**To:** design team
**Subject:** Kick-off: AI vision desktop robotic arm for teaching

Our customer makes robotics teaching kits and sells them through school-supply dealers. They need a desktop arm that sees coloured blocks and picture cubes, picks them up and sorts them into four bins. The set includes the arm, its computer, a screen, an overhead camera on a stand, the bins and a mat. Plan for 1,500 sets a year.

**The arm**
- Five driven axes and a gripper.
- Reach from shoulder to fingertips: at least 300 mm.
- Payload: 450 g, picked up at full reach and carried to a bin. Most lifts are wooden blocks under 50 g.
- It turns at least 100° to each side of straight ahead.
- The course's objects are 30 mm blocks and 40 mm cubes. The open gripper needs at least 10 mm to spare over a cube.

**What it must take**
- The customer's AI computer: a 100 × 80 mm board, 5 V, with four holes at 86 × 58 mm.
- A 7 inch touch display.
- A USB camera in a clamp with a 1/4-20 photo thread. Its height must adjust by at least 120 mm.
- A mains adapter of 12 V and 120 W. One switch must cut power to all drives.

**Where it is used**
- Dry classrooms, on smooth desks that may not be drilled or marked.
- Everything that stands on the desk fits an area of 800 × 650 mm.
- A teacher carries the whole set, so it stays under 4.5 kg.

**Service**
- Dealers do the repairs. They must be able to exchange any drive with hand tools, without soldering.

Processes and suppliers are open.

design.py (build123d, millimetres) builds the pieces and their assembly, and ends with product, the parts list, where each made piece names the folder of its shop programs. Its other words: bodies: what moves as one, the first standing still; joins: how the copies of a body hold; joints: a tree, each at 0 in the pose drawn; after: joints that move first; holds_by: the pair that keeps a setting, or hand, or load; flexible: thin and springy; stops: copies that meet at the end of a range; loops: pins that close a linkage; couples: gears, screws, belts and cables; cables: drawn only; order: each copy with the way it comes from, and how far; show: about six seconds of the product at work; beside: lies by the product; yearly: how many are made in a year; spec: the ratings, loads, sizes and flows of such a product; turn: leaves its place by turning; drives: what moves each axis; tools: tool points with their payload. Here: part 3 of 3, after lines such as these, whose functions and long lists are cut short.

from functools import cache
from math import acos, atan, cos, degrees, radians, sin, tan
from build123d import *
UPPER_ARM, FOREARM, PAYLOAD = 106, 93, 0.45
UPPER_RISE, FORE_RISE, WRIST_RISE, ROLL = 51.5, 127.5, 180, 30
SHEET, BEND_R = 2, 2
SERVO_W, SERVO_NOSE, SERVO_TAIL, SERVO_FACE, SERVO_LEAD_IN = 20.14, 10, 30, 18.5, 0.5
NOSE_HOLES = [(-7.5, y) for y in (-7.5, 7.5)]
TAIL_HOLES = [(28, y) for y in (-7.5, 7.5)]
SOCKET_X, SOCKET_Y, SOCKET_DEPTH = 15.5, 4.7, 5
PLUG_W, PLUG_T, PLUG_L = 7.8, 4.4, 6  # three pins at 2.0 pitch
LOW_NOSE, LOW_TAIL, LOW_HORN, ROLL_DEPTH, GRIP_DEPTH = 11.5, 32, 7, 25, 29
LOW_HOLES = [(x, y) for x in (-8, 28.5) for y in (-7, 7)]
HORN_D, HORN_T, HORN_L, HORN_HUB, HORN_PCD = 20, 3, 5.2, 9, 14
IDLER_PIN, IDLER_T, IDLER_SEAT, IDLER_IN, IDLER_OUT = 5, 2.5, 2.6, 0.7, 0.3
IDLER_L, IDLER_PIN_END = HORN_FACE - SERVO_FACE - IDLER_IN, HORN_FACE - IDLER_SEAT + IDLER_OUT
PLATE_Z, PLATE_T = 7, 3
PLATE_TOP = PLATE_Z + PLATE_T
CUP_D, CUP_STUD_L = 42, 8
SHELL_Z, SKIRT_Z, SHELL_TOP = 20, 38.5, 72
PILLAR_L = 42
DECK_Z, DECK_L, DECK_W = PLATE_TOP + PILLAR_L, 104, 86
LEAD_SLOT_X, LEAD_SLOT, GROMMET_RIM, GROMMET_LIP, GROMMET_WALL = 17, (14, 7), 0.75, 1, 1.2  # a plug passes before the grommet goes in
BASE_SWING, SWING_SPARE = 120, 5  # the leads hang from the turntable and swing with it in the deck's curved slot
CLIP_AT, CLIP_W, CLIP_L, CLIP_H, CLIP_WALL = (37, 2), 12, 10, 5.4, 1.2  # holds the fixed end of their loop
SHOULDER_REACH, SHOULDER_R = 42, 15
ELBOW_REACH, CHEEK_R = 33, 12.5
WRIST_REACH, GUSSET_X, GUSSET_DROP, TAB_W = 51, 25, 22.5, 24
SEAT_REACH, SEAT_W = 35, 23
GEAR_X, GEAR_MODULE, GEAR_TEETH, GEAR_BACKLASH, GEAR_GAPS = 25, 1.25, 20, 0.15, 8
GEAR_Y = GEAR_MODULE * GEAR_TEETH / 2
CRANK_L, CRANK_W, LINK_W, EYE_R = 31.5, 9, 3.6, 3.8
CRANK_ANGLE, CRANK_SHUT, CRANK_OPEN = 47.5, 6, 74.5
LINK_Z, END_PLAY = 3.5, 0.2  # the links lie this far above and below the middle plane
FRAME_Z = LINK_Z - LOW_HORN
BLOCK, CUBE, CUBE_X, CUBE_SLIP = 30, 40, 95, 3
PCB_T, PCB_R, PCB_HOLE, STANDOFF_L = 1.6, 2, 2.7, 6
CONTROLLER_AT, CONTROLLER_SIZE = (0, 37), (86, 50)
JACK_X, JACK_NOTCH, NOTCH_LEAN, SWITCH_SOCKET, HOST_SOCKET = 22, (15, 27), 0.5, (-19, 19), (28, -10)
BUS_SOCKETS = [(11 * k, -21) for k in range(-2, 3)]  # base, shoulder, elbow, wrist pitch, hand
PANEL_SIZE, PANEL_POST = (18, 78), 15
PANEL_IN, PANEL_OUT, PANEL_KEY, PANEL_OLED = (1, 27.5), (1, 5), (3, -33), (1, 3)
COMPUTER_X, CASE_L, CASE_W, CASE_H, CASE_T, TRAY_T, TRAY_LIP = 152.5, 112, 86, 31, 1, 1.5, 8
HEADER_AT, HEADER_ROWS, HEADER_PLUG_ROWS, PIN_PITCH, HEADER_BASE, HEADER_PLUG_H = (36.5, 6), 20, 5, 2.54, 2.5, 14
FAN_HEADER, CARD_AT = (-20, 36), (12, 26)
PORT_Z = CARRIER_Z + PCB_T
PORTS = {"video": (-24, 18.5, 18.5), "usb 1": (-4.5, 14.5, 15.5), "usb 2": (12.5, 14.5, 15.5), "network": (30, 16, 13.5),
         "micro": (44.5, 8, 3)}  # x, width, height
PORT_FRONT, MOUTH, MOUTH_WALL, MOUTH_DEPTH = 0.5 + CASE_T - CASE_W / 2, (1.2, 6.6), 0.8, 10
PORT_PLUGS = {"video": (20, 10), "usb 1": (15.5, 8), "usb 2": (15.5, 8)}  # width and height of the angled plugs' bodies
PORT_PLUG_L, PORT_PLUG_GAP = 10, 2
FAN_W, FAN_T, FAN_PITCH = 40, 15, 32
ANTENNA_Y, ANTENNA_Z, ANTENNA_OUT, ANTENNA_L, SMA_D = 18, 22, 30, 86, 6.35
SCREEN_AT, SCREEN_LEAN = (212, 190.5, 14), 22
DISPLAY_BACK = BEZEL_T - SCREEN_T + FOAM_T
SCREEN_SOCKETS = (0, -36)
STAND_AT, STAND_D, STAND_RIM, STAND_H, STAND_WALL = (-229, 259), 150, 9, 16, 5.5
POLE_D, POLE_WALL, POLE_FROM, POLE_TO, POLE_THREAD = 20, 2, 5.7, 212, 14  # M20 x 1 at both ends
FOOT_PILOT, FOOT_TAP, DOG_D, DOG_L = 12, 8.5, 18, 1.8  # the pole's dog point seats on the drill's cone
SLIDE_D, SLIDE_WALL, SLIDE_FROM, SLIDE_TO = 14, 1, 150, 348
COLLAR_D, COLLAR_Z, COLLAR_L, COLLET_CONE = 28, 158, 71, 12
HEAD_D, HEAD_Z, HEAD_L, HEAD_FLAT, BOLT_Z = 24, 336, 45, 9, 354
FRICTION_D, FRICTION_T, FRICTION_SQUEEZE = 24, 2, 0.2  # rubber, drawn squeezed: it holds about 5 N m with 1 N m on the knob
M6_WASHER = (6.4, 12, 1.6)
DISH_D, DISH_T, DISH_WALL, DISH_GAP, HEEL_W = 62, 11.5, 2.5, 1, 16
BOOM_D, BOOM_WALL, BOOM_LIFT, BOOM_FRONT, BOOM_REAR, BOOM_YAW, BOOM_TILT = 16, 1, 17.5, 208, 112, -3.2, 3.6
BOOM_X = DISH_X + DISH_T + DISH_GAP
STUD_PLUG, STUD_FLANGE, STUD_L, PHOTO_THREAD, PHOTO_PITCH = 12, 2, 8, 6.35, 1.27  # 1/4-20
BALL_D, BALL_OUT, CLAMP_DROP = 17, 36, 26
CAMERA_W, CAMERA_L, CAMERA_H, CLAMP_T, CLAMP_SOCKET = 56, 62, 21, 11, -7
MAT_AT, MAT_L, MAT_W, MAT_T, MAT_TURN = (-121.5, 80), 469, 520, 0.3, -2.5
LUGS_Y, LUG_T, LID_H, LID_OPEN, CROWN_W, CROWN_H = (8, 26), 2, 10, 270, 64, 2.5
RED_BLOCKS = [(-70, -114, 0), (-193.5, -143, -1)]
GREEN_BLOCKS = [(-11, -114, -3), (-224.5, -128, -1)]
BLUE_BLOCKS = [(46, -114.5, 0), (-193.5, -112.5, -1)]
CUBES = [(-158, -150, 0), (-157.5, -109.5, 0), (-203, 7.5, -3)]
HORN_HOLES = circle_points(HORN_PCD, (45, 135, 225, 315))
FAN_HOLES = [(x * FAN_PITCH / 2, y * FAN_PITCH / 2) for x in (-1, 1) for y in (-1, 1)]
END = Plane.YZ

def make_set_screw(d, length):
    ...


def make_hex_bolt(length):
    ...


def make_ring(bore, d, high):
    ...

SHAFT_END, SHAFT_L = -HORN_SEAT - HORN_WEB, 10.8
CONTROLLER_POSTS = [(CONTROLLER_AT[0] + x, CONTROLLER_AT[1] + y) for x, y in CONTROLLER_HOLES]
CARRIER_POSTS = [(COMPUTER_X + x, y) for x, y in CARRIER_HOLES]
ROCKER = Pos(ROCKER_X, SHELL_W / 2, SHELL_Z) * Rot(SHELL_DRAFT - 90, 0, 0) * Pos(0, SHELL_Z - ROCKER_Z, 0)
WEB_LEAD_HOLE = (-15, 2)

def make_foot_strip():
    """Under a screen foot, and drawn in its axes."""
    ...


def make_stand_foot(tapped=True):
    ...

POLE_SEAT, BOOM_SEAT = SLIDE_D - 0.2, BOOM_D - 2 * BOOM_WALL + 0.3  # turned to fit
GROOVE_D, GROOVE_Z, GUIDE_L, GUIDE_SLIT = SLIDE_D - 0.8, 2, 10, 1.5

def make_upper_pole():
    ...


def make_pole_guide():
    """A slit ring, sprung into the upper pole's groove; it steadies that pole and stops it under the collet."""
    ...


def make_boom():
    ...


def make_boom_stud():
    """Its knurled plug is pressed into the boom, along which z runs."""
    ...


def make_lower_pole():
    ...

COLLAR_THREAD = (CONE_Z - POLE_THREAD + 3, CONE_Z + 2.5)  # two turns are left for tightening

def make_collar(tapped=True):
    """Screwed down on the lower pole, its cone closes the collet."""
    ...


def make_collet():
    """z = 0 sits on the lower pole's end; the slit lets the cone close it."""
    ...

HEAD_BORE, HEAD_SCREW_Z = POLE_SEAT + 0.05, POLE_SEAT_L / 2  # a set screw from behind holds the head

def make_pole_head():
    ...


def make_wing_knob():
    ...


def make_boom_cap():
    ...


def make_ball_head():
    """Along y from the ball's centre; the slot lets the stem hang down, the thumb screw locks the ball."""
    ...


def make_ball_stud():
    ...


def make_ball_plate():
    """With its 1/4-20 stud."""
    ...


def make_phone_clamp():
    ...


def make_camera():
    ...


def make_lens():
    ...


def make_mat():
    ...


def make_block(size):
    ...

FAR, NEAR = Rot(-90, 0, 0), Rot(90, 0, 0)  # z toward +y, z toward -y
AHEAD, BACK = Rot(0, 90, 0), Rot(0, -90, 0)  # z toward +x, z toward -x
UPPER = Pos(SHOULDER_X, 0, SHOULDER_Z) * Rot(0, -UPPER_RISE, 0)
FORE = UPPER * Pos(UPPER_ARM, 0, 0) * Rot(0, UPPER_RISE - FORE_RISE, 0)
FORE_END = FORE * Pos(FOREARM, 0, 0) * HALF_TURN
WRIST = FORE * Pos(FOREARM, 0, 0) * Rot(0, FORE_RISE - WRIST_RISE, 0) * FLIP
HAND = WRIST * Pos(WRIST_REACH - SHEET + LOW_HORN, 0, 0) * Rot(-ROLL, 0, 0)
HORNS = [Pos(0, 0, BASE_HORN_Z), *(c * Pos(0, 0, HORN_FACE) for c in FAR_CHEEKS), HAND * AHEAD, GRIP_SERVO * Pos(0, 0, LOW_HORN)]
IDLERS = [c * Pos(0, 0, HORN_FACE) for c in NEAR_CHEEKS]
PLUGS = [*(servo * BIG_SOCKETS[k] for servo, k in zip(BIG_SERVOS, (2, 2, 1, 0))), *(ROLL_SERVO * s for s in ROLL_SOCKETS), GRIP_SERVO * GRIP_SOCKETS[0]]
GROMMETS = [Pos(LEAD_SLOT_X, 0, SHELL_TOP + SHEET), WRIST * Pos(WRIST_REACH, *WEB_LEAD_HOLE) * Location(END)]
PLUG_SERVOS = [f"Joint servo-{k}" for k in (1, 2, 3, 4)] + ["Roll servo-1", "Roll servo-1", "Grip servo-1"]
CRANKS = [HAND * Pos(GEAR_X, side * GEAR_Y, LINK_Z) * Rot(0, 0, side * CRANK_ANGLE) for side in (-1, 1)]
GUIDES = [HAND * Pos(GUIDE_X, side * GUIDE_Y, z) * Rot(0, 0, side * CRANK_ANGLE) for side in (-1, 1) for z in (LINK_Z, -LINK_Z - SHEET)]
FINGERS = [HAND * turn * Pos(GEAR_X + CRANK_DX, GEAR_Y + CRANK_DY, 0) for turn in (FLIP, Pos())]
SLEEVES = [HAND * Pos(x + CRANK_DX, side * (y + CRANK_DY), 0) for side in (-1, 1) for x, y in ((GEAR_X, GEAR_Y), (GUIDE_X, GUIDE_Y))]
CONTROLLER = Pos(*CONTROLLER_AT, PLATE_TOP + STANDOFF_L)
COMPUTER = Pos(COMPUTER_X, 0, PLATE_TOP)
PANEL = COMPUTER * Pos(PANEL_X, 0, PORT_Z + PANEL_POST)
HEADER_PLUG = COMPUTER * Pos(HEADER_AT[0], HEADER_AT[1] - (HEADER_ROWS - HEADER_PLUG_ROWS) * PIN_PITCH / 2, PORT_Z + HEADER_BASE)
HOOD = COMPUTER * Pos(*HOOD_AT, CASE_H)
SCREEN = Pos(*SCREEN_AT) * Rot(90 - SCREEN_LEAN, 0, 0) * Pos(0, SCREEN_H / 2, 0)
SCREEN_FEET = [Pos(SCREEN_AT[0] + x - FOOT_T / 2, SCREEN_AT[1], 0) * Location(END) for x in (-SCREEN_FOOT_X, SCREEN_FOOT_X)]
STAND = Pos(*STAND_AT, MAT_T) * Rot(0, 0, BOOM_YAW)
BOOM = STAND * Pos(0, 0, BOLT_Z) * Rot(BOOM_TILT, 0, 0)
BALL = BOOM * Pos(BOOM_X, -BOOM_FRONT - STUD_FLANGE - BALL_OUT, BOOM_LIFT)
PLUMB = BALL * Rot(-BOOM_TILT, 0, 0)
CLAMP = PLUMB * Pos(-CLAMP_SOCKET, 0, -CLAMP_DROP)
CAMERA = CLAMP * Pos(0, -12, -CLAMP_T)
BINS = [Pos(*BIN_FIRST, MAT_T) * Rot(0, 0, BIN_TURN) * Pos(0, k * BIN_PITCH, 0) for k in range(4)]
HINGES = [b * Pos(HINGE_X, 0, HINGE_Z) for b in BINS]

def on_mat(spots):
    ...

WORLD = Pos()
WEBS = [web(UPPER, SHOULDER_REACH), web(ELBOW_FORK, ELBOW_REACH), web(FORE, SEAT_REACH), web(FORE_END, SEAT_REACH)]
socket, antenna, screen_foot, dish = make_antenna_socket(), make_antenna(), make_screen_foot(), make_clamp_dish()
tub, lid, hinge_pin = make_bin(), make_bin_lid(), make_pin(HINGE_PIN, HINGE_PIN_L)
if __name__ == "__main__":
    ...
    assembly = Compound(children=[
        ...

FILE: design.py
        *[p * make_foot_strip() for p in SCREEN_FEET],  # Foot strip
        STAND * make_stand_foot(),  # Stand foot-1
        STAND * Pos(0, 0, POLE_FROM) * make_lower_pole(),  # Lower pole-1
        STAND * Pos(0, 0, POLE_TO) * make_collet(),  # Collet-1
        STAND * Pos(0, 0, COLLAR_Z) * make_collar(),  # Collar-1
        STAND * Pos(0, 0, SLIDE_FROM) * make_upper_pole(),  # Upper pole-1
        STAND * Pos(0, 0, SLIDE_FROM + GROOVE_Z + 0.1) * make_pole_guide(),  # Pole guide-1
        STAND * Pos(0, 0, HEAD_Z) * make_pole_head(),  # Pole head-1
        STAND * Pos(0, POLE_SEAT / 2 + 5, HEAD_Z + HEAD_SCREW_Z) * FAR * make_set_screw(4, 5),  # Head screw-1
        *[BOOM * Pos(BOOM_X, 0, 0) * Rot(0, 0, turn) * Location(END) * Pos(0, 0, DISH_GAP) * dish for turn in (180, 0)],  # Clamp dish
        BOOM * Pos(-HEAD_FLAT, 0, 0) * BACK * make_hex_bolt(60),  # Clamp bolt-1
        BOOM * Pos(HEAD_FLAT, 0, 0) * AHEAD * make_ring(M6_WASHER[0], FRICTION_D, FRICTION_T - FRICTION_SQUEEZE),  # Friction washer-1
        BOOM * Pos(BOOM_X + DISH_GAP + DISH_T, 0, 0) * AHEAD * make_ring(*M6_WASHER),  # Knob washer-1
        BOOM * Pos(BOOM_X + DISH_GAP + DISH_T + M6_WASHER[2], 0, 0) * AHEAD * make_wing_knob(),  # Wing knob-1
        BOOM * Pos(BOOM_X, -BOOM_FRONT, BOOM_LIFT) * FAR * make_boom(),  # Boom-1
        BOOM * Pos(BOOM_X, -BOOM_FRONT, BOOM_LIFT) * FAR * make_boom_stud(),  # Boom stud-1
        BOOM * Pos(BOOM_X, BOOM_REAR, BOOM_LIFT) * FAR * make_boom_cap(),  # Boom cap-1
        BALL * make_ball_head(),  # Ball head-1
        PLUMB * make_ball_stud(),  # Ball stud-1
        PLUMB * make_ball_plate(),  # Ball plate-1
        CLAMP * make_phone_clamp(),  # Camera clamp-1
        CAMERA * make_camera(),  # Camera-1
        CAMERA * Pos(0, 0, -CAMERA_H) * make_lens(),  # Lens-1
        Pos(*MAT_AT, 0) * Rot(0, 0, MAT_TURN) * make_mat(),  # Mat-1
        BINS[0] * tub,  # Grey bin-1
        BINS[1] * tub,  # Green bin-1
        BINS[2] * tub,  # Blue bin-1
        BINS[3] * tub,  # Red bin-1
        *[p * Rot(0, -LID_OPEN, 0) * lid for p in HINGES],  # Bin lid
        *[p * turn * Pos(0, 0, LUGS_Y[0] - LUG_T / 2) * hinge_pin for p in HINGES for turn in (NEAR, FAR)],  # Hinge pin
        *[p * make_block(BLOCK) for p in on_mat(RED_BLOCKS)],  # Red block
        *[p * make_block(BLOCK) for p in on_mat(GREEN_BLOCKS)],  # Green block
        *[p * make_block(BLOCK) for p in on_mat(BLUE_BLOCKS)],  # Blue block
        *[p * make_block(CUBE) for p in on_mat(CUBES) + [HAND * Pos(CUBE_X, 0, -CUBE / 2 - CUBE_SLIP)]],  # Picture cube
    ])


# ================================================================ the product
def spot(frame, x=0, y=0, z=0):
    return [round(v, 3) for v in (frame * Pos(x, y, z)).position]


def way(frame, x=0, y=0, z=1):
    return [round(v, 5) for v in ((frame * Pos(x, y, z)).position - frame.position).normalized()]


def some(name, first, last=None):
    return [f"{name}-{k}" for k in range(first, (last or first) + 1)]


def one(*names):
    return [f"{name}-1" for name in names]


def put(copies, frame=WORLD, side=(0, 0, 1), travel=30):
    return {"put": copies, "from": way(frame, *side), "travel": travel}


def made(name, material, finish, **more):
    return {name: {"folder": name.lower().replace(" ", "_"), "material": material, "finish": finish, **more}}


def thread(d, pitch, start, end, male=False):
    return {"male": male, "d": d, "pitch": pitch, "from": list(start), "to": list(end)}


def tapped(points, d, z0, z1, male=False):
    return [thread(d, {2: 0.4, 2.5: 0.45, 3: 0.5, 4: 0.7, 5: 0.8, 6: 1, 20: 1}[d], (x, y, z0), (x, y, z1), male) for x, y in points]


def lead(d, *runs):
    """A cable through runs of (body, frame, point and direction, ...)."""
    return {"d": d, "finish": "black rubber", "through": [[body, spot(frame, *p[:3]), way(frame, *p[3:])] for body, frame, *points in runs for p in points]}


def servo_drive(joint, case, output, rated, peak, speed):
    return {"joint": joint, "by": [case, output], "rated": rated, "peak": peak, "speed": speed, "brake": False}


def hinge(name, on, moves, frame, axis, span=None, **more):
    return {"name": name, "type": "hinge", "on": on, "moves": moves, "at": spot(frame), "axis": way(frame, *axis), **({"range": span} if span else {}), **more}


def slide(name, on, moves, frame, axis, span, **more):
    return {**hinge(name, on, moves, frame, axis, span, **more), "type": "slide"}


def disc_screws(k):
    """The four screws in horn k, 2 to 6."""
    return some("Fork screw", 4 * k - 7, 4 * k - 4) if k < 5 else some("Horn screw", 4 * k - 19, 4 * k - 16)


def horn_set(k, output):
    return [output, f"Horn-{k}", f"Shaft screw-{k}", *disc_screws(k)]


def idler_set(k):
    return [f"Idler-{k}", *some("Fork screw", 9 + 4 * k, 12 + 4 * k)]


def fit_horn(k):
    return [put([f"Horn-{k}"], HORNS[k - 1], travel=10), put([f"Shaft screw-{k}"], HORNS[k - 1], travel=12)]


def fit_discs(k):
    """Horn and idler of pitch joint k, 1 to 3."""
    return [*fit_horn(k + 1), put([f"Idler-{k}"], IDLERS[k - 1], travel=10), put([f"Idler screw-{k}"], IDLERS[k - 1], travel=12)]


def fit_fork(k):
    return [put(disc_screws(k + 1), HORNS[k], travel=12), put(idler_set(k)[1:], IDLERS[k - 1], travel=12)]


def fit_plugs(*numbers):
    return [put([f"Bus plug-{k}"], PLUGS[k - 1], travel=8) for k in numbers]


def fit_faces(name, first):
    return [put(some(name, first, first + 1), side=(0, 1, 0), travel=12), put(some(name, first + 2, first + 3), side=(0, -1, 0), travel=12)]


def group(name, *steps):
    return {"group": name, "steps": list(steps)}


SHEET_AL, BAR_AL, BRASS, BAR_STEEL = "aluminium 5052-H32", "aluminium 6061-T6", "brass C360", "free-cutting steel 11SMnPb30"
WHITE, BLACK, WHITE_PLASTIC, BLACK_PLASTIC = "white paint", "black paint", "white plastic", "black plastic"
ANODISED, DARK_GREY = "#1c1c1e anodised aluminium", "#38383b anodised aluminium"
BIG = "twin-shaft serial bus servo 12 V 3 A, 35 kg cm, motor shorted when off"
ROLLER, GRIPPER = "low serial bus servo 12 V 1.2 A, 12 kg cm", "low serial bus servo 12 V 2 A, 21 kg cm"
JETSON, WEBCAM = "Jetson Nano B01 computer on its carrier circuit board, 5 V 10 W", "USB camera 5 V 1 W"
BALL_HEAD, CUP, SMA = "mini ball head 1/4-20", "suction cup 42 with M4 stud", "SMA bulkhead socket with pigtail and nut"

O, DOWN = [(0, 0)], (0, 0, -1)
SHAFT = {"finish": "brass", "material": "brass", "grams": 2, "threads": tapped(O, 3, SHAFT_END, SHAFT_END - 6)}
LOW = {"finish": BLACK_PLASTIC, "material": "PA6", "threads": tapped(LOW_HOLES, 2, 0, -5)}
BIN_COLOURS = {"Grey": "#8e9196", "Green": "#14843c", "Blue": "#26309a", "Red": "#d8201c"}
COVERS = [f"{joint} cover {side}" for joint in ("Shoulder", "Elbow", "Wrist") for side in ("left", "right")]
LOOSE_BLOCKS = [*some("Red block", 1, 2), *some("Green block", 1, 2), *some("Blue block", 1, 2), *some("Picture cube", 1, 3)]
SIDES = ("far", "near")
GUIDE_BODIES = [f"{side} {level} link" for side in SIDES for level in ("upper", "lower")]
LEAN, ELBOW_BEND, WRIST_BEND = 90 - UPPER_RISE, FORE_RISE - UPPER_RISE, WRIST_RISE - FORE_RISE
BUS_D, PLUG_Y = 1.4, -SERVO_FACE - PLUG_L + SOCKET_DEPTH - 0.3  # a flat lead of three wires, by its thickness
TAIL_GAP, BUS_PITCH = (SERVO_TAIL + SEAT_REACH - SHEET) / 2, 1.6
POLE_DOWN, POLE_UP = -96, round(POLE_TO - SLIDE_FROM - GROOVE_Z - GUIDE_L - 0.1, 1)  # the clamp meets the collar, the guide meets the collet
BOOM_IN, BOOM_OUT, BOOM_UP, BOOM_DOWN, ARM_ASIDE = -179, 62, -260, 62, {"base": 90}
HOVER, SET_DOWN = {"shoulder": 58.5, "elbow": -18.7, "wrist pitch": 50.2}, {"shoulder": 58.2, "elbow": 5.4, "wrist pitch": 26.4}


def from_socket(k):
    """A bus lead rises from its socket on the controller."""
    return "base", CONTROLLER * Pos(*BUS_SOCKETS[k], 0), (0, 0, PCB_T, 0, 0, 1), (0, 0, 10, 0, 0, 1)


def through_base(k):
    """Lead k, 1 to 4: through the clip, round a free loop of 95 (at the end of the base's swing it needs 75), and up through deck and bearing."""
    s, x = (k - 2.5) * BUS_PITCH, CONTROLLER_AT[0] + BUS_SOCKETS[k][0]
    across, along = LEAD_SLOT_X + (0.8 if k in (1, 4) else -0.8), (2.1 if k < 3 else -2.1)
    clip = Pos(*CLIP_AT, PLATE_TOP + CLIP_H / 2)
    return (from_socket(k),
            ("base", WORLD, (x + 6, 18, 33 - s, 1, 0, 0), (29, 18, 33 - s, 1, 0, 0), (CLIP_AT[0] - s, 12, 25, 0, -0.15, -1)),
            ("base", clip, (-s, CLIP_L / 2, 0.3, 0, -1, -0.2), (-s, -CLIP_L / 2, 0, 0, -1, 0)),
            ("base", WORLD, (36 - s, -24, 14, -0.2, -1, 0.2), (28 - s, -36, 27, -0.6, 0, 1), (20 - s, -21, 39 - s, -0.3, 1, 0.2)),
            ("turntable", WORLD, (across, along, 50, 0, 0.1, 1), (across, along, 60, 0, 0, 1), (across, along, SHELL_TOP + 1, 0, 0, 1)))


def through_upper_arm(k):
    """Lead k, 2 to 4: under the shoulder servo, round its nose and through the upper tube to the elbow's near cheek."""
    s = (k - 3) * BUS_PITCH
    return (("turntable", WORLD, (10, -2 * s, 78, -1, 0, 0), (-10, -s, 78, -1, -0.1, 0), (-16.2, -3.5 - s, 84 - s, 0, -0.7, 1),
             (-14.8, -14.5, 99 - 1.6 * s, 0.3, -0.6, 1)),
            ("upper arm", UPPER, (19, -20, 8 + s, 1, 0, -0.6), (29, -13, s - 1, 0.4, 1, -0.3), (SHOULDER_REACH - 1, 0, s, 1, 0, 0),
             (UPPER_ARM - ELBOW_REACH + 2, 0, s, 1, 0, 0), (81, 6, 2 + s, 0, 1, 0), (83.5, 11 + s, -3.2, 0.55, 0, -0.83), (86.1, 6, -7.4 - s, 0, -1, 0),
             (86, -13, -2 - s, 0.1, -1, 0.4), (93, -19.9, 4 - s, 1, 0, 0.5)))


def through_forearm(k):
    """Lead k, 3 or 4: past the elbow servo, in at its tail, through the tube and out at the tail of the wrist servo."""
    s = (k - 3) * BUS_PITCH
    return (("forearm", FORE, (10, PLUG_Y, 11 - s, 1, 0, 0), (19, PLUG_Y, 13.5 - s, 1, 0.2, 0.6), (27.5, -11 + s, 19 - s, 0.6, 1, 0),
             (TAIL_GAP, -1.5 - s, 11.5, 0, 0.4, -1), (TAIL_GAP, 0.8 - s, 5, 0, 0, -1), (TAIL_GAP + 5, 0.8 - s, 0, 1, 0, 0)),
            ("forearm", FORE_END, (TAIL_GAP + 5, 0.8 - s, 0, -1, 0, 0), (TAIL_GAP, -3 - s, -3.5, 0, -1, -0.8), (TAIL_GAP, -11.5 - 1.2 * s, -11.5, 0, -0.4, -1),
             (26, -15 - s, -17.5 - s, -1, -0.35, 0), (19 - 1.3 * s, PLUG_Y, -11.5 - s, -0.5, -0.1, 1)))


def to_port(name, lane):
    """From behind the computer, under its overhanging end and along its front to a plug; lane 0 is the innermost."""
    x, y, front = 50.5 + 2.8 * lane, -46 - 2.8 * lane, PORT_FRONT - PORT_PLUG_GAP - PORT_PLUG_L / 2
    return ("base", COMPUTER, (x, 92, -8.6, 0, -1, 0), (x, 58, -4.5, 0, -1, 0), (x, 10, -8.6, 0, -1, 0), (x + 3, -36, -6, 0.1, -1, 0.3),
            (x + 2, y, 0, -0.6, -0.5, 0.5), (44, y, 1.5, -1, 0, 0), (PORTS[name][0] + 9, y, 1.5, -1, 0, 0),
            (PORTS[name][0], front, PORT_Z + sum(MOUTH) / 2 - PORT_PLUGS[name][1] / 2, 0, 0, 1))


product = {
    "name": "Desktop vision arm () with camera stand and sorting set",
    "yearly": 1500,
    "pieces": {
        **made("Base plate", SHEET_AL, ANODISED, threads=tapped(CONTROLLER_POSTS + CARRIER_POSTS, 2.5, PLATE_T, 0)),
        **made("Deck", SHEET_AL, "aluminium"), **made("Base shell", "ABS", WHITE_PLASTIC),
        **made("Bearing hub", BAR_AL, "aluminium"), **made("Bearing housing", BAR_AL, "aluminium"),
        **made("Bearing retainer", "mild steel S235", "zinc steel"), **made("Coupling", BAR_AL, "aluminium"),
        **made("Turntable", SHEET_AL, WHITE), **made("Shoulder mount", SHEET_AL, WHITE), **made("Shoulder fork", SHEET_AL, WHITE),
        **made("Elbow fork", SHEET_AL, WHITE), **made("Wrist fork", SHEET_AL, WHITE), **made("Servo seat", SHEET_AL, WHITE),
        **made("Upper tube", BAR_AL, DARK_GREY), **made("Forearm tube", BAR_AL, DARK_GREY),
        **{name: made(name, "ABS", WHITE_PLASTIC)[name] for name in COVERS},
        **made("Gripper mount", BAR_AL, ANODISED), **made("Gripper frame", SHEET_AL, ANODISED), **made("Guide link", SHEET_AL, ANODISED),
        **made("Drive crank", BAR_AL, ANODISED), **made("Idle crank", BAR_AL, ANODISED),
        **made("Finger", "PA6-GF30", BLACK_PLASTIC), **made("Finger pad", "rubber NBR", "black rubber"),
        **made("Pivot sleeve", BRASS, "brass"), **made("Link bush", BRASS, "brass"),
        **made("Guide post", BAR_STEEL, "blackened steel"), **made("Gear post", BAR_STEEL, "blackened steel"),
        **made("Controller board", "FR4", "green"), **made("Panel board", "FR4", "black"),
        **made("Computer tray", SHEET_AL, ANODISED), **made("Computer case", SHEET_AL, ANODISED), **made("Fan hood", SHEET_AL, ANODISED),
        **made("Screen bezel", "acrylic", BLACK_PLASTIC), **made("Screen frame", "acrylic", BLACK_PLASTIC),
        **made("Screen back", "acrylic", BLACK_PLASTIC), **made("Screen foot", "acrylic", BLACK_PLASTIC),
        **made("Stand foot", "cast iron", BLACK, threads=tapped(O, POLE_D, STAND_H, STAND_H - FOOT_TAP)),
        **made("Lower pole", BAR_AL, BLACK,
               threads=tapped(O, POLE_D, DOG_L, POLE_THREAD, True) + tapped(O, POLE_D, POLE_TO - POLE_FROM, POLE_TO - POLE_FROM - POLE_THREAD, True)),
        **made("Collar", "ABS", BLACK_PLASTIC, threads=tapped(O, POLE_D, *COLLAR_THREAD)), **made("Collet", "acetal (POM)", BLACK_PLASTIC, flexible=True),
        **made("Upper pole", BAR_AL, BLACK), **made("Pole guide", "acetal (POM)", BLACK_PLASTIC, flexible=True),
        **made("Boom", BAR_AL, BLACK),
        **made("Boom stud", BAR_STEEL, "blackened steel",
               threads=[thread(PHOTO_THREAD, PHOTO_PITCH, (0, 0, -STUD_FLANGE - STUD_L), (0, 0, -STUD_FLANGE - 2), True)]),
        **made("Pole head", BAR_AL, ANODISED, threads=[thread(6, 1, (HEAD_FLAT, 0, BOLT_Z - HEAD_Z), (-HEAD_FLAT, 0, BOLT_Z - HEAD_Z)),
                                                       thread(4, 0.7, (0, HEAD_D / 2, HEAD_SCREW_Z), (0, HEAD_BORE / 2, HEAD_SCREW_Z))]),
        **made("Clamp dish", "PA6-GF30", BLACK_PLASTIC),
        **{f"{name} bin": {"folder": "bin", "material": "PP", "finish": f"{colour} plastic"} for name, colour in BIN_COLOURS.items()},
        **made("Bin lid", "PP", BLACK_PLASTIC), **made("Mat", "PP", "#efe9e9 plastic"),
        **{f"{name} block": {"folder": "block", "material": "beech", "finish": f"{colour} paint"}
           for name, colour in (("Red", "#dc1a1e"), ("Green", "#45a03c"), ("Blue", "#2f6fd0"))},
        **made("Picture cube", "beech", "#efe6dc paint"),
        "Joint servo": {"bought": BIG, "finish": BLACK_PLASTIC, "material": "PA6", "grams": 62, "threads": [
            *tapped(NOSE_HOLES + TAIL_HOLES, 2, SERVO_FACE, SERVO_FACE - 5), *tapped(NOSE_HOLES + TAIL_HOLES, 2, -SERVO_FACE, 5 - SERVO_FACE),
            *tapped(O, 3, -IDLER_PIN_END, 3 - SERVO_FACE)]},
        "Joint servo output": {"bought": BIG, **SHAFT},
        "Roll servo": {"bought": ROLLER, "grams": 36, **LOW}, "Roll servo output": {"bought": ROLLER, **SHAFT},
        "Grip servo": {"bought": GRIPPER, "grams": 45, **LOW}, "Grip servo output": {"bought": GRIPPER, **SHAFT},
        "Horn": {"bought": "25T aluminium disc horn 20", "finish": BLACK, "material": "aluminium", "grams": 2.6, "threads": tapped(HORN_HOLES, 2, 0, -HORN_T)},
        "Idler": {"bought": "servo idler disc 20", "finish": BLACK_PLASTIC, "material": "acetal (POM)", "grams": 1.4,
                  "threads": tapped(HORN_HOLES, 2, 0, -IDLER_T)},
        "Bus plug": {"bought": "bus plug, 3 pins at 2.0 pitch, 3 A", "finish": WHITE_PLASTIC, "material": "PA6", "grams": 0.2},
        "Grommet": {"bought": "oval cable grommet 14 x 7 for 2 mm sheet, slit", "finish": "black rubber", "material": "rubber", "grams": 0.2},
        "Cable clip": {"bought": "self-adhesive cable clip", "finish": BLACK_PLASTIC, "material": "PA6", "grams": 0.4},
        "Warning label": {"bought": "printed label 36 x 12: arm sinks when off, keep hands clear", "finish": "#ffd000 plastic", "material": "PVC", "grams": 0.1},
        "Snap ring": {"bought": "snap ring SW 45 for shafts", "finish": "blackened steel", "material": "spring steel", "grams": 3.8, "flexible": True},
        "Header plug": {"bought": "crimp socket 2 x 5 at 2.54 pitch, 3 A a pin", "finish": BLACK_PLASTIC, "material": "PA6", "grams": 1},
        "HDMI plug": {"bought": "angled HDMI plug on the screen's lead", "finish": BLACK_PLASTIC, "material": "PVC", "grams": 5},
        "USB plug": {"bought": "angled USB A plug on its lead", "finish": BLACK_PLASTIC, "material": "PVC", "grams": 4},
        "Friction washer": {"bought": "rubber washer 6.4 x 24 x 2", "finish": "black rubber", "material": "rubber NBR", "grams": 1},
        "Bearing inner ring": {"bought": "ball bearing 6809-2Z 45 x 58 x 7", "finish": "steel", "material": "steel", "grams": 18},
        "Bearing outer ring": {"bought": "ball bearing 6809-2Z 45 x 58 x 7", "finish": "steel", "material": "steel", "grams": 22},
        "Suction cup": {"bought": CUP, "finish": "clear", "material": "TPE", "grams": 5},
        "Cup stud": {"bought": CUP, "finish": "zinc steel", "material": "steel", "grams": 2, "threads": tapped(O, 4, PLATE_Z + CUP_STUD_L, PLATE_Z, True)},
        "Pillar": {"bought": "hex spacer M3 x 42, female both ends", "finish": "brass", "material": "brass", "grams": 7,
                   "threads": tapped(O, 3, 0, 9) + tapped(O, 3, PILLAR_L, PILLAR_L - 9)},
        "Standoff": {"bought": "hex spacer M2.5 x 6, male and female", "finish": "brass", "material": "brass", "grams": 0.9,
                     "threads": tapped(O, 2.5, STANDOFF_L, 1) + tapped(O, 2.5, -4, 0, True)},
        "Panel post": {"bought": "hex spacer M2.5 x 15, male and female", "finish": "brass", "material": "brass", "grams": 2,
                       "threads": tapped(O, 2.5, PANEL_POST, PANEL_POST - 9) + tapped(O, 2.5, -6, 0, True)},
        "Power switch": {"bought": "SWITCH rocker", "finish": BLACK_PLASTIC},  # the 10 A type
        "Computer board": {"bought": JETSON, "finish": BLACK_PLASTIC, "material": "FR4", "grams": 113},
        "Computer ports": {"bought": JETSON, "finish": "steel", "material": "steel", "grams": 25},
        "Status display": {"bought": "OLED module 0.91 inch 5 V 0.1 W", "finish": "#8d8d90 plastic", "material": "glass", "grams": 3},
        "Panel key": {"bought": "tactile switch 6 x 6 with cap", "finish": "#3f9be0 plastic", "material": "PA6", "grams": 0.6},
        "Fan": {"bought": "fan 40 x 15, 5 V 1 W", "finish": BLACK_PLASTIC, "material": "PBT-GF30", "grams": 20, "threads": tapped(FAN_HOLES, 3, 0, -8)},
        "Antenna socket": {"bought": SMA, "finish": "brass", "material": "brass", "grams": 3, "threads": [thread(SMA_D, 0.706, (0, 0, 9), (0, 0, 0), True)]},
        "Antenna nut": {"bought": "SMA nut 1/4-36", "finish": BLACK, "material": "brass", "grams": 0.4,
                        "threads": [thread(SMA_D, 0.706, (0, 0, 0), (0, 0, 2))]},
        "Antenna": {"bought": "2.4 GHz rod antenna, SMA", "finish": BLACK_PLASTIC, "material": "ABS", "grams": 8,
                    "threads": [thread(SMA_D, 0.706, (0, 0, 4), (0, 0, 9.2))]},
        "Display": {"bought": "7 inch touch display 1024 x 600, 5 V 2.5 W", "finish": "#15161f plastic", "material": "glass", "grams": 230},
        "Foam tape": {"bought": "self-adhesive cellular rubber tape 8 x 3", "finish": "black rubber", "material": "rubber", "grams": 0.3},
        "Foot strip": {"bought": "self-adhesive rubber strip 5 x 1", "finish": "black rubber", "material": "rubber", "grams": 0.8},
        "Wing knob": {"bought": "wing knob M6", "finish": BLACK_PLASTIC, "material": "PA6", "grams": 14, "threads": tapped(O, 6, 0, 16)},
        "Boom cap": {"bought": "tube end cap 16", "finish": "black rubber", "material": "TPE", "grams": 5},
        "Ball head": {"bought": BALL_HEAD, "finish": BLACK, "material": "aluminium", "grams": 42,
                      "threads": [thread(PHOTO_THREAD, PHOTO_PITCH, (0, BALL_OUT, 0), (0, BALL_OUT - 10, 0))]},
        "Ball stud": {"bought": BALL_HEAD, "finish": "chrome", "material": "steel", "grams": 20, "threads": tapped(O, 5, -23, -17, True)},
        "Ball plate": {"bought": BALL_HEAD, "finish": BLACK, "material": "aluminium", "grams": 16,
                       "threads": [thread(PHOTO_THREAD, PHOTO_PITCH, (0, 0, -CLAMP_DROP - 6), (0, 0, -CLAMP_DROP), True), *tapped(O, 5, -17, -24)]},
        "Camera clamp": {"bought": "sprung phone clamp 1/4-20", "finish": BLACK_PLASTIC, "material": "ABS", "grams": 40,
                         "threads": [thread(PHOTO_THREAD, PHOTO_PITCH, (CLAMP_SOCKET, 0, 0), (CLAMP_SOCKET, 0, -8))]},
        "Camera": {"bought": WEBCAM, "finish": BLACK_PLASTIC, "material": "ABS", "grams": 48},
        "Lens": {"bought": WEBCAM, "finish": "aluminium", "material": "aluminium", "grams": 6},
        **{name: {"bought": size} for name, size in {
            "Cup washer": "ISO7089 M4", "Dome nut": "DIN1587 M4", "Board screw": "ISO7045 M2.5x5", "Pillar screw": "ISO7380 M3x8",
            "Shell screw": "TAPPING 2.9x9.5",
            "Hub screw": "ISO7380 M2.5x6", "Dowel": "ISO2338 2x6", "Coupling screw": "ISO7045 M2x6", "Drive screw": "ISO10642 M2x8",
            "Mount screw": "ISO7045 M2x4", "Fork screw": "ISO10642 M2x5", "Seat screw": "ISO10642 M2x6", "Tube screw": "ISO10642 M2x6",
            "Shaft screw": "ISO7380 M3x5", "Idler screw": "ISO7380 M3x5", "Horn screw": "ISO7045 M2x5", "Flush screw": "ISO10642 M2x6",
            "Frame nut": "ISO10511 M3",
            "Gear stud": "STUD M3x15", "Gear washer": "ISO7089 M3", "Gear nut": "ISO10511 M3", "Pivot screw": "ISO7045 M2.5x16", "Pivot nut": "ISO10511 M2.5",
            "Lid screw": "TAPPING 2.2x4.5", "Hood screw": "TAPPING 2.2x4.5", "Screen nut": "ISO4032 M2.5",
            "Clamp bolt": "ISO4017 M6x60", "Knob washer": "ISO7089 M6", "Head screw": "ISO4026 M4x5"}.items()},
        "Hinge pin": {"bought": "grooved pin ISO 8740 2 x 20", "finish": "steel", "material": "steel", "grams": 0.5},  # 2.15 over its ridges
        **{name: {"bought": size, "finish": "blackened steel"}
           for name, size in {"Case screw": "ISO7045 M2x6", "Frame screw": "ISO7380 M3x12"}.items()},
        **{name: {"bought": size, "finish": "zinc steel"}
           for name, size in {"Turntable screw": "ISO7380 M3x16", "Fan screw": "ISO7380 M3x8", "Screen screw": "ISO7380 M2.5x25"}.items()},
    },
    "bodies": {
        "base": ["Base plate-1"],
        "turntable": [*one("Joint servo output", "Horn", "Bearing outer ring", "Bearing housing", "Bearing retainer", "Coupling", "Turntable"),
                      *one("Shoulder mount", "Shaft screw", "Idler screw", "Grommet"), *some("Dowel", 3, 4), *some("Turntable screw", 1, 4),
                      *some("Coupling screw", 1, 4), *some("Drive screw", 1, 4), *some("Mount screw", 1, 4), "Joint servo-2", *some("Flush screw", 5, 8),
                      *some("Seat screw", 1, 4), "Bus plug-2"],
        "upper arm": [*horn_set(2, "Joint servo output-2"), *horn_set(3, "Joint servo output-3"), *idler_set(1), *idler_set(2),
                      *one("Shoulder fork", "Upper tube", "Elbow fork", *COVERS[:4]), *some("Tube screw", 1, 8)],
        "forearm": [*some("Joint servo", 3, 4), *some("Servo seat", 1, 2), "Forearm tube-1", *some("Tube screw", 9, 16), *some("Seat screw", 5, 12),
                    *some("Idler screw", 2, 3), *some("Bus plug", 3, 4)],
        "wrist": [*horn_set(4, "Joint servo output-4"), *idler_set(3), *one("Wrist fork", "Roll servo", *COVERS[4:]), *some("Case screw", 1, 4),
                  *some("Bus plug", 5, 6), "Grommet-2"],
        "hand": [*horn_set(5, "Roll servo output-1"), *one("Gripper mount", "Gripper frame", "Grip servo", "Gear stud", "Gear post", "Gear washer", "Gear nut"),
                 *some("Frame screw", 1, 2), *some("Frame nut", 1, 2), *some("Case screw", 5, 8), "Bus plug-7", *some("Guide post", 1, 2),
                 *some("Link bush", 1, 2), *some("Pivot screw", 5, 6), *some("Pivot nut", 5, 6)],
        "far crank": [*horn_set(6, "Grip servo output-1"), "Drive crank-1"],
        "near crank": ["Idle crank-1"],
        **{f"{side} finger": [f"Finger-{k}", f"Finger pad-{k}",
                              *(c for name in ("Pivot sleeve", "Pivot screw", "Pivot nut") for c in some(name, 2 * k - 1, 2 * k))]
           for k, side in enumerate(SIDES, 1)},
        **{name: [f"Guide link-{k}"] for k, name in enumerate(GUIDE_BODIES, 1)},
        "cube": ["Picture cube-4"],
        "pole": one("Upper pole", "Pole guide", "Pole head", "Head screw", "Clamp bolt", "Friction washer", "Knob washer", "Wing knob"),
        "boom clamp": some("Clamp dish", 1, 2),
        "boom": one("Boom", "Boom cap", "Boom stud", "Ball head"),
        "camera": one("Ball stud", "Ball plate", "Camera clamp", "Camera", "Lens"),
        **{f"{name.lower()} lid": [f"Bin lid-{k}"] for k, name in enumerate(BIN_COLOURS, 1)},
    },
    # The screws of horns, servos, tubes and bearing go in with thread locker, for which there is no join
    "joins": [
        ["Bearing inner ring-1", "Bearing hub-1", "press"], ["Snap ring-1", "Bearing hub-1", "snap"], ["Cable clip-1", "Base plate-1", "glue"],
        *([f"Dowel-{k}", "Bearing hub-1" if k < 3 else "Bearing housing-1", "press"] for k in range(1, 5)),
        ["Warning label-1", "Base shell-1", "glue"],
        ["Power switch-1", "Base shell-1", "press"],  # it snaps in by its own spring barbs, which aren't drawn
        *([f"Grommet-{k}", sheet, "snap"] for k, sheet in enumerate(one("Shoulder mount", "Wrist fork"), 1)),
        *([f"Bus plug-{k}", servo, "press"] for k, servo in enumerate(PLUG_SERVOS, 1)),  # held by their contacts and a detent
        ["Header plug-1", "Computer board-1", "press"], *([c, "Computer ports-1", "press"] for c in ["HDMI plug-1", *some("USB plug", 1, 2)]),
        *([f"{name}-1", f"{name.split()[0]} fork-1", "press"] for name in COVERS),
        ["Gear stud-1", "Gripper frame-1", "press"],  # clinched: its ribbed flush head is sunk in the frame's underside
        *([f"Pivot sleeve-{k}", f"Finger-{(k + 1) // 2}", "press"] for k in range(1, 5)),  # knurled
        *([f"Finger pad-{k}", f"Finger-{k}", "glue"] for k in (1, 2)),
        ["Computer ports-1", "Computer board-1", "solder"], ["Status display-1", "Panel board-1", "solder"], ["Panel key-1", "Panel board-1", "solder"],
        *([c, "Screen back-1", "glue"] for c in some("Screen foot", 1, 2) + some("Foam tape", 1, 2)),
        *([f"Foot strip-{k}", f"Screen foot-{k}", "glue"] for k in (1, 2)),
        ["Pole guide-1", "Upper pole-1", "snap"],
        ["Boom cap-1", "Boom-1", "press"], ["Boom stud-1", "Boom-1", "press"],
        ["Camera clamp-1", "Camera-1", "clamp"],  # its sprung jaw slides, and is drawn in one with its body
        ["Stand foot-1", "Mat-1", "rests"],
        *([f"Hinge pin-{2 * k + i}", f"{name} bin-1", "press"] for k, name in enumerate(BIN_COLOURS) for i in (1, 2)),
        *([c, "Mat-1", "rests"] for c in LOOSE_BLOCKS + [f"{name} bin-1" for name in BIN_COLOURS]),
    ],
    "joints": [
        hinge("base", "base", "turntable", HORNS[0], (0, 0, 1), [-BASE_SWING, BASE_SWING]),
        hinge("shoulder", "turntable", "upper arm", UPPER, (0, -1, 0), [LEAN - 90, LEAN + 90]),
        hinge("elbow", "upper arm", "forearm", FORE, (0, -1, 0), [-120 - ELBOW_BEND, 120 - ELBOW_BEND]),
        hinge("wrist pitch", "forearm", "wrist", WRIST, (0, 1, 0), [-110 - WRIST_BEND, 110 - WRIST_BEND]),
        hinge("wrist roll", "wrist", "hand", HAND, (-1, 0, 0), [-120 - ROLL, 120 - ROLL]),
        hinge("grip", "hand", "far crank", CRANKS[0], DOWN, [CRANK_SHUT - CRANK_ANGLE, CRANK_OPEN - CRANK_ANGLE]),
        hinge("near crank", "hand", "near crank", CRANKS[1], DOWN),
        *(hinge(f"{side} finger", f"{side} crank", f"{side} finger", SLEEVES[2 * k] * Pos(0, 0, LINK_Z + 1), DOWN) for k, side in enumerate(SIDES)),
        *(hinge(name, "hand", name, frame * Pos(0, 0, 1), DOWN) for name, frame in zip(GUIDE_BODIES, GUIDES)),
        # the cube is only pinched between the pads, and is free once the grip opens
        slide("cube", "hand", "cube", HAND * Pos(CUBE_X, 0, 0), (1, 0, 0), [0, 40], loose=True),
        # collar, wing knob and thumb screw are eased for these settings and tightened after; their own turns are left out
        slide("stand height", "base", "pole", STAND * Pos(0, 0, POLE_TO), (0, 0, 1), [POLE_DOWN, POLE_UP],
              holds_by=one("Collet", "Upper pole"), after=ARM_ASIDE),
        hinge("boom tilt", "pole", "boom clamp", BOOM * Pos(HEAD_FLAT, 0, 0), (1, 0, 0), [BOOM_UP, BOOM_DOWN],
              holds_by=one("Clamp dish", "Friction washer"), after=ARM_ASIDE),
        slide("boom reach", "boom clamp", "boom", BOOM * Pos(BOOM_X, 0, BOOM_LIFT), (0, -1, 0), [BOOM_IN, BOOM_OUT],
              holds_by=one("Clamp dish", "Boom"), after=ARM_ASIDE),
        {**hinge("camera aim", "boom", "camera", BALL, (0, 0, 1), {"tilt": [-90, 5], "lean": [-3, 3], "turn": [-180, 180]}), "type": "ball",
         "holds_by": one("Ball stud", "Ball head"), "after": ARM_ASIDE},  # its stem lies in the head's slot
        *(hinge(f"{name.lower()} lid", "base", f"{name.lower()} lid", frame, (0, 1, 0), [-10, LID_OPEN], holds_by="hand")
          for name, frame in zip(BIN_COLOURS, HINGES)),
    ],
    "stops": [{"joint": f"{name.lower()} lid", "at": LID_OPEN, "between": [f"Bin lid-{k}", f"{name} bin-1"]} for k, name in enumerate(BIN_COLOURS, 1)],
    "loops": [{"between": [name, f"{name.split()[0]} finger"], "at": spot(frame, CRANK_L, 0, 1), "axis": way(HAND)}
              for name, frame in zip(GUIDE_BODIES, GUIDES)],
    "couples": [{"follows": "near crank", "drive": "grip", "ratio": -1, "between": ["Idle crank-1", "Drive crank-1"]}],
    "drives": [
        *(servo_drive(joint, f"Joint servo-{k}", f"Joint servo output-{k}", 2.45, 3.4, 333)
          for k, joint in enumerate(("base", "shoulder", "elbow", "wrist pitch"), 1)),
        servo_drive("wrist roll", "Roll servo-1", "Roll servo output-1", 0.9, 1.2, 300),
        servo_drive("grip", "Grip servo-1", "Grip servo output-1", 1.5, 2, 300),
    ],
    "tools": [{"on": "Gripper frame-1", "at": spot(HAND, CUBE_X), "payload_kg": PAYLOAD}],
    # 12 V rail: mains adapter 12 V 10 A, XT30 inlet (15 A), 10 A blade fuse, rocker switch on a keyed 10 A plug (the only stop: it cuts all drives).
    #   Five three-wire leads (12 V, ground, half-duplex data; AWG 22), each with a 3 A socket and a resettable 3 A fuse of its own, feed the base,
    #   shoulder, elbow and wrist pitch servos (3 A peak each) and the hand (roll and grip in a chain: 2.4 A at their rated torques).
    #   Holding the payload at full reach takes 2.1 (shoulder) + 1.4 (elbow) + 0.8 (wrist) + 1.5 (grip) + 1.6 (5 V rail) = 7.4 A; lifting it with
    #   the shoulder at its peak while the base swings, 9.5 A, and 10 A for the moment of the computer's own peak.
    #   The controller caps the servos' total at 7.9 A, which leaves 2.1 A for the 5 V rail's peak.
    #   Each servo has its own driver, potentiometer and stall guard; none has a brake, but the joint servos are ordered to short their motors
    #   when power goes, which their maker has yet to confirm.
    # 5 V rail: 5.15 V, 5 A from a synchronous 8 A step-down converter on the controller, for a load of 3.5 A steady and 4.5 A peak.
    #   Two flat four-wire leads (AWG 22; three wires each for 5 V and ground on pins of 3 A, two for the serial line) go to the panel board,
    #   and from there a nine-wire lead (AWG 22) to both 5 V pins and two ground pins of the computer's header.
    #   The computer feeds its fan (0.2 A), its wireless card (0.3 A), the camera (USB, 0.2 A) and the screen (USB 0.5 A, and HDMI).
    # 3.3 V rail: regulator on the controller, 0.1 A, for microcontroller, bus buffer and buzzer.
    # The leads end in keyed plugs at the controller, the panel board and the screen too, which aren't drawn
    "cables": [
        lead(BUS_D, from_socket(0), ("base", WORLD, (-32, 13, 38, -1, -1, 0.6), (-38, 5, DECK_Z - 10.5, 0, -1, 0)), ("base", PLUGS[0], (0, 0, 1.7, 0, 0, -1))),
        lead(BUS_D, *through_base(1), ("turntable", WORLD, (23, 3, 78, 1, 0.2, 0), (28, 5, 78, 1, 0.3, 0), (34, 7.5, 84, 0, 0.1, 1)),
             ("turntable", PLUGS[1], (0, 0, 1.7, 0, 0, -1))),
        lead(BUS_D, *through_base(2), *through_upper_arm(2), ("forearm", FORE, (9, PLUG_Y, 6.5, 1, 0, -0.4), (SOCKET_X, PLUG_Y, -SOCKET_Y, 0.6, 0, -1))),
        lead(BUS_D, *through_base(3), *through_upper_arm(3), *through_forearm(3), ("forearm", FORE_END, (SOCKET_X, PLUG_Y, -SOCKET_Y, -0.5, 0, 1))),
        lead(BUS_D, *through_base(4), *through_upper_arm(4), *through_forearm(4),
             ("forearm", FORE_END, (10, PLUG_Y, -2, -0.2, 0, 1), (1, PLUG_Y, 11.5, -1, 0, 0.1), (-9, PLUG_Y, 7.5, -1, 0, -1)),
             ("wrist", WRIST, (15.5, 18.5, 1, 0.6, -0.8, -0.2), (17.5, 11, 2, 0, -1, 0.3), (17.5, 5.5, 4.5, 0, -1, 0.2), (23.3, 0, 5, 1, 0, 0))),
        lead(BUS_D, ("wrist", WRIST, (23.3, 0, -2, -1, 0, 0), (17.5, -7, -2, 0, -1, 0), (24, -14.5, -1, 1, -0.1, 0.1),
                     (WRIST_REACH - 1, *WEB_LEAD_HOLE, 1, 0, 0), (WRIST_REACH + 7, -30, 2, 0.1, -1, -0.1)),
             ("hand", HAND, (7, -42, -30, 0.4, -1, -0.7), (19, -47, -27, 1, 0.2, 0.8), (GEAR_X, -33, FRAME_Z - 9.5, 0, 1, 0.4),
              (GEAR_X, -GEAR_Y - LOW_NOSE - 0.7, FRAME_Z - 8, 0, 1, 0))),
        *(lead(1.6, ("base", CONTROLLER * Pos(*HOST_SOCKET, 0) * Pos(0, y, 0), (0, 0, PCB_T, 0, 0, 1), (0, 0, 10, 0, 0, 1), (10, 2, 18, 1, 0.1, 0),
                     (23, 4, 8, 0.4, 0, -1), (36, 4, -2, 1, 0, 0)),
               ("base", WORLD, (81 + y / 2, 34 + y, 27, 0.2, 0, 1), (88 + y / 2, 34 + y, 48, 0.6, 0, 1), (103, 32 + y, 58 - y / 2, 1, -0.2, 0)),
               ("base", PANEL * Pos(*PANEL_IN, 0), (y, 0, 13, 0, 0, -1), (y, 0, PCB_T, 0, 0, -1))) for y in (-2.5, 2.5)),
        # the switch's leads (AWG 16) are long enough to be plugged in while the shell is held above the base
        *(lead(2.2, ("base", ROCKER, (x, 0, -17, 0, 0, -1)),
               ("base", WORLD, (-30, 42 + x / 2, 33, 1, -0.3, 0.3), (0, 34 + x / 2, 41, 1, 0, 0), (22 - x / 2, 43, 42, 0, 1, 0), (0, 53 - x / 2, 43, -1, 0.1, 0)),
               ("base", CONTROLLER * Pos(*SWITCH_SOCKET, 0), (x * 4 / 7, 0, 18, 0, 0, -1), (x * 4 / 7, 0, PCB_T, 0, 0, -1))) for x in (-3.5, 3.5)),
        # nine wires side by side, from under the panel round the front of the heat sink to the header
        lead(1.3, ("base", PANEL * Pos(*PANEL_OUT, 0), (0, 0, 0, 0, 0, -1), (0, -0.5, -8.5, 0, -0.3, -1), (0, -8, -13, 0, -1, 0)),
             ("base", COMPUTER, (-39, -15, 12.5, 0.5, -1, 0.2), (-30, -21, 15, 1, 0, 0.1), (18, -21, 20, 1, 0, 0.2)),
             ("base", HEADER_PLUG, (-4.5, -2.5, HEADER_PLUG_H + 3.3, 1, 0.5, 0), (0, 0, HEADER_PLUG_H, 0, 0, -1))),
        lead(1.2, ("base", HOOD, (-FAN_W / 2, 15, 9, -1, 0, 0), (-26, 19.7, 4, 0, 0, -1), (-26, 19.7, -3, 0, 0, -1)),
             ("base", COMPUTER, (-23, 34, 22, 0.6, 0.6, -0.6), (*FAN_HEADER, PORT_Z + 7, 0, 0, -1))),
        # each pigtail lies in a loop behind the module, so that the case lifts off and is laid aside with it plugged in
        *(lead(1.1, ("base", COMPUTER, (CASE_L / 2 - CASE_T - 7, y, ANTENNA_Z, -1, 0, 0), (43.5 + k, y + 5, ANTENNA_Z - 2 * k, 0, 1, 0),
                     (34, 37 + k, 24 - 2 * k, -1, 0, 0), (-6, 37 + k, 24 - 2 * k, -1, 0, 0), (-12 + 2 * k, 36 + k, 18, 0, -0.2, -1),
                     (CARD_AT[0] - 8 + 8 * k, 33 + 2 * k, PORT_Z + 3.2, 1, 0, -0.1))) for k, y in enumerate((ANTENNA_Y, -ANTENNA_Y))),
        lead(2.6, ("camera", CAMERA, (-12, CAMERA_L / 2, -10, 0, 1, 0), (-14, 46, 5, -0.1, 0, 1)),
             ("boom", BALL, (-17, 38, 0, 0, 0, 1), (-4, 60, 22, 0.4, 1, 0)),
             ("pole", BOOM, (-6, -70, 32, -0.3, 1, 0), (-17, -5, 22, 0, 1, -0.3), (-6, 22, -12, 0.2, 0, -1)),
             ("base", STAND, (-3, 17, 230, 0, 0, -1), (-3, 16, 40, 0, 0, -1), (-3, 40, 16.5, 0, 1, -0.15), (0, 76, 11, 0.2, 1, -0.2), (30, 95, 1.6, 1, 0, 0)),
             ("base", WORLD, (150, 342, 1.6, 1, 0, 0), (198, 280, 1.6, 0, -1, 0)), to_port("usb 2", 0)),
        *(lead(2.6, ("base", SCREEN * Pos(*SCREEN_SOCKETS, 0), (x, 0, DISPLAY_BACK, 0, 0, -1), (x, -6, -28, 0, -1, -0.8)),
               ("base", WORLD, (SCREEN_AT[0] + x / 2, 205, 1.6, -0.1, -1, 0)), to_port(name, lane)) for x, name, lane in ((-10, "usb 1", 1), (8, "video", 2))),
    ],
    "order": [
        put(["Mat-1"]),
        group("plate", put(["Base plate-1"]), put(["Computer tray-1"]), put(some("Standoff", 1, 8), travel=10),
              put(one("Computer board", "Computer ports")), put(["Header plug-1"], travel=10),
              put(some("Board screw", 5, 6) + some("Panel post", 1, 2), travel=12),
              group("panel", put(["Panel board-1"]), put(one("Status display", "Panel key"), travel=10)), put(["@panel"], travel=15),
              put(some("Board screw", 7, 8), travel=10),
              group("case", put(["Computer case-1"]), put(some("Antenna socket", 1, 2), side=(-1, 0, 0), travel=14),
                    put(some("Antenna nut", 1, 2), side=(1, 0, 0), travel=12)),
              put(["@case"], travel=45), put(some("Lid screw", 1, 2), side=(0, -1, 0), travel=8), put(some("Lid screw", 3, 4), side=(0, 1, 0), travel=8),
              group("fan", put(["Fan hood-1"]), put(["Fan-1"], side=DOWN, travel=25), put(some("Fan screw", 1, 4), travel=12)), put(["@fan"], travel=10),
              put(some("Hood screw", 1, 4), travel=8),
              put(some("Antenna", 1, 2), side=(1, 0, 0), travel=12),
              *(put([f"Suction cup-{k}", f"Cup stud-{k}"], side=DOWN, travel=15) for k in range(1, 5)), put(some("Cup washer", 1, 4), travel=10),
              put(some("Dome nut", 1, 4), travel=10),
              put(["Controller board-1"]), put(some("Board screw", 1, 4), travel=10), put(["Cable clip-1"], travel=10),

              group("pedestal", put(["Deck-1"]), put(["Joint servo-1", "Joint servo output-1"], side=DOWN), put(some("Flush screw", 1, 4), travel=10),
                    *fit_horn(1), put(["Coupling-1"], travel=12), put(some("Coupling screw", 1, 4), travel=20), *fit_plugs(1),
                    group("slewing ring", put(["Bearing hub-1"]), put(some("Dowel", 1, 2), side=DOWN, travel=8),
                          put(one("Bearing outer ring", "Bearing inner ring"), travel=12), put(["Snap ring-1"], travel=8),
                          group("housing", put(["Bearing housing-1"]), put(some("Dowel", 3, 4), travel=8)), put(["@housing"], travel=15),
                          put(["Bearing retainer-1"], side=DOWN, travel=12), put(["Turntable-1"], travel=10), put(some("Turntable screw", 1, 4), travel=20)),
                    put(["@slewing ring"]), put(some("Hub screw", 1, 4), side=DOWN, travel=15),
                    put(["Shoulder mount-1"]), put(["Grommet-1"], travel=8), put(some("Drive screw", 1, 4) + some("Mount screw", 1, 4), travel=20),
                    put(some("Pillar", 1, 4), side=DOWN, travel=10), put(some("Pillar screw", 1, 4), travel=12)),
              put(["@pedestal"], travel=40), put(some("Pillar screw", 5, 8), side=DOWN, travel=10),
              # The base is wired while it is open. For service the shell is unscrewed through the plate, and slides up the upright arm.
              group("shell", put(["Base shell-1"]), put(["Power switch-1"], ROCKER, travel=22), put(["Warning label-1"], ROCKER, travel=10)), put(["@shell"], travel=90),
              put(some("Shell screw", 1, 4), side=DOWN, travel=60)),
        put(["@plate"]), put(["HDMI plug-1", *some("USB plug", 1, 2)], side=(0, -1, 0), travel=12),
        put(["Joint servo-2", "Joint servo output-2"]), *fit_faces("Flush screw", 5), *fit_faces("Seat screw", 1), *fit_discs(1), *fit_plugs(2),
        group("upper arm", put(["Upper tube-1"]), put(["Shoulder fork-1"], WEBS[0], travel=10), put(some("Tube screw", 1, 4), WEBS[0], travel=10),
              put(["Elbow fork-1"], WEBS[1], travel=10), put(some("Tube screw", 5, 8), WEBS[1], travel=10)),
        put(["@upper arm"], UPPER, (1, 0, 0), 45), *fit_fork(1),
        group("forearm", put(["Forearm tube-1"]), *(step for k in (1, 2) for step in (
            put([f"Servo seat-{k}"], WEBS[k + 1], travel=10), put(some("Tube screw", 4 * k + 5, 4 * k + 8), WEBS[k + 1], travel=10),
            put([f"Joint servo-{k + 2}", f"Joint servo output-{k + 2}"], WEBS[k + 1], travel=15), *fit_faces("Seat screw", 4 * k + 1), *fit_discs(k + 1),
            *fit_plugs(k + 2)))),
        put(["@forearm"], FORE, (1, 0, 0), 35), *fit_fork(2),
        group("wrist", put(["Wrist fork-1"]), put(["Grommet-2"], GROMMETS[1], travel=8), put(one("Roll servo", "Roll servo output"), WRIST, (-1, 0, 0), 65),
              put(some("Case screw", 1, 4), WRIST, (1, 0, 0), 10), *fit_horn(5), *fit_plugs(5, 6)),
        put(["@wrist"], WRIST, (1, 0, 0), 35), *fit_fork(3),
        put(["Gripper mount-1"], HAND, (1, 0, 0), 10), put(disc_screws(5), HAND, (1, 0, 0), 15),
        group("gripper", put(["Gripper frame-1"]), put(["Gear stud-1"], HAND, DOWN, 18), put(some("Guide post", 1, 2), HAND, travel=12),
              put(some("Link bush", 1, 2), HAND, DOWN, 8),
              put(one("Grip servo", "Grip servo output"), HAND, DOWN, 15), put(some("Case screw", 5, 8), HAND, travel=10), *fit_horn(6), *fit_plugs(7),
              put(["Gear post-1"], HAND, travel=16),
              put(["Drive crank-1"], HAND, travel=10), put(disc_screws(6), HAND, travel=10), put(["Idle crank-1"], HAND, travel=12),
              put(["Gear washer-1"], HAND, travel=10), put(["Gear nut-1"], HAND, travel=10),
              *(step for k in (1, 2) for step in (
                  group(f"finger {k}", put([f"Finger-{k}"]), put(some("Pivot sleeve", 2 * k - 1, 2 * k), HAND, travel=12),
                        put([f"Finger pad-{k}"], FINGERS[k - 1], (0, -1, 0), 5)),
                  put([f"@finger {k}"], HAND, DOWN, 20), put([f"Guide link-{2 * k - 1}"], HAND, travel=10), put([f"Guide link-{2 * k}"], HAND, DOWN, 10))),
              put(some("Pivot screw", 1, 6), HAND, travel=20), put(some("Pivot nut", 1, 6), HAND, DOWN, 10)),
        put(["@gripper"], HAND, (1, 0, 0), 20), put(some("Frame screw", 1, 2), HAND, travel=14), put(some("Frame nut", 1, 2), HAND, DOWN, 8),
        put(one(*COVERS[::2]), side=(0, -1, 0), travel=10), put(one(*COVERS[1::2]), side=(0, 1, 0), travel=10),
        group("screen", put(["Screen back-1"]), put(some("Foam tape", 1, 2), SCREEN, travel=10), put(["Screen frame-1"], SCREEN), put(["Display-1"], SCREEN), put(["Screen bezel-1"], SCREEN),
              put(some("Screen screw", 1, 4), SCREEN),
              put(some("Screen nut", 1, 4), SCREEN, DOWN, 8), put(some("Screen foot", 1, 2), SCREEN, DOWN, 25),
              put(some("Foot strip", 1, 2), side=DOWN, travel=10)),
        put(["@screen"]),
        put(["Stand foot-1"]), put(["Lower pole-1"]), group("upper pole", put(["Upper pole-1"]), put(["Pole guide-1"], side=DOWN)),
        put(["@upper pole"], travel=90),
        put(["Collet-1"], travel=145), put(["Collar-1"], travel=200), put(["Pole head-1"]), put(["Head screw-1"], STAND, (0, 1, 0), 8),
        put(["Clamp bolt-1"], BOOM, (-1, 0, 0), 65), put(["Friction washer-1"], BOOM, (1, 0, 0), 45),
        put(["Clamp dish-1"], BOOM, (1, 0, 0), 45), put(["Boom-1"], BOOM, (1, 0, 0), 20), put(["Clamp dish-2"], BOOM, (1, 0, 0), 35),
        put(["Knob washer-1"], BOOM, (1, 0, 0), 20), put(["Wing knob-1"], BOOM, (1, 0, 0), 20),
        put(["Boom cap-1"], BOOM, (0, 1, 0)), put(["Boom stud-1"], BOOM, (0, -1, 0)), put(one("Ball head", "Ball stud", "Ball plate"), BOOM, (0, -1, 0)),
        put(["Camera clamp-1"], PLUMB, DOWN, 12), put(one("Camera", "Lens"), PLUMB, DOWN, 20),
        *(step for k, name in enumerate(BIN_COLOURS) for step in (
            group(f"{name.lower()} bin", put([f"{name} bin-1"]), put([f"Bin lid-{k + 1}"], BINS[k], (-1, 0, 0), 20),
                  put([f"Hinge pin-{2 * k + 1}"], BINS[k], (0, -1, 0), 25),
                  put([f"Hinge pin-{2 * k + 2}"], BINS[k], (0, 1, 0), 25)), put([f"@{name.lower()} bin"], travel=115))),
        *(put([c], travel=45) for c in LOOSE_BLOCKS), put(["Picture cube-4"], HAND, (1, 0, 0), 35),
    ],
    "show": [
        {"move": {"base": 12, "wrist roll": -ROLL, **HOVER}, "seconds": 1.1},
        {"move": SET_DOWN, "seconds": 0.5},
        {"move": {"grip": 26}, "seconds": 0.4},
        {"move": {**HOVER, "cube": 38}, "seconds": 0.5},
        {"move": {**SET_DOWN, "cube": 0}, "seconds": 0.5},
        {"move": {"grip": 0}, "seconds": 0.4},
        {"move": HOVER, "seconds": 0.4},
        {"move": {"base": 75, "shoulder": 35, "elbow": -30, "wrist pitch": 30, "wrist roll": 90}, "seconds": 1},
        {"move": {"base": 18, "shoulder": 70, "elbow": -38, "wrist pitch": -9, "wrist roll": -ROLL}, "seconds": 1},
        {"move": {"base": 0, "shoulder": 0, "elbow": 0, "wrist pitch": 0, "wrist roll": 0}, "seconds": 1},
    ],
    # The mat lies under the front suction cups and carries stand, bins and blocks; the screen stands on its own feet
    "beside": ["Mat-1", "Screen back-1"],
    "spec": {"grams": 4000, "volts": 12, "watts": 120,
             "loads": [{"on": f"Finger-{k}", "newtons": 9.81 * PAYLOAD / 2, "way": list(DOWN)} for k in (1, 2)]},
}
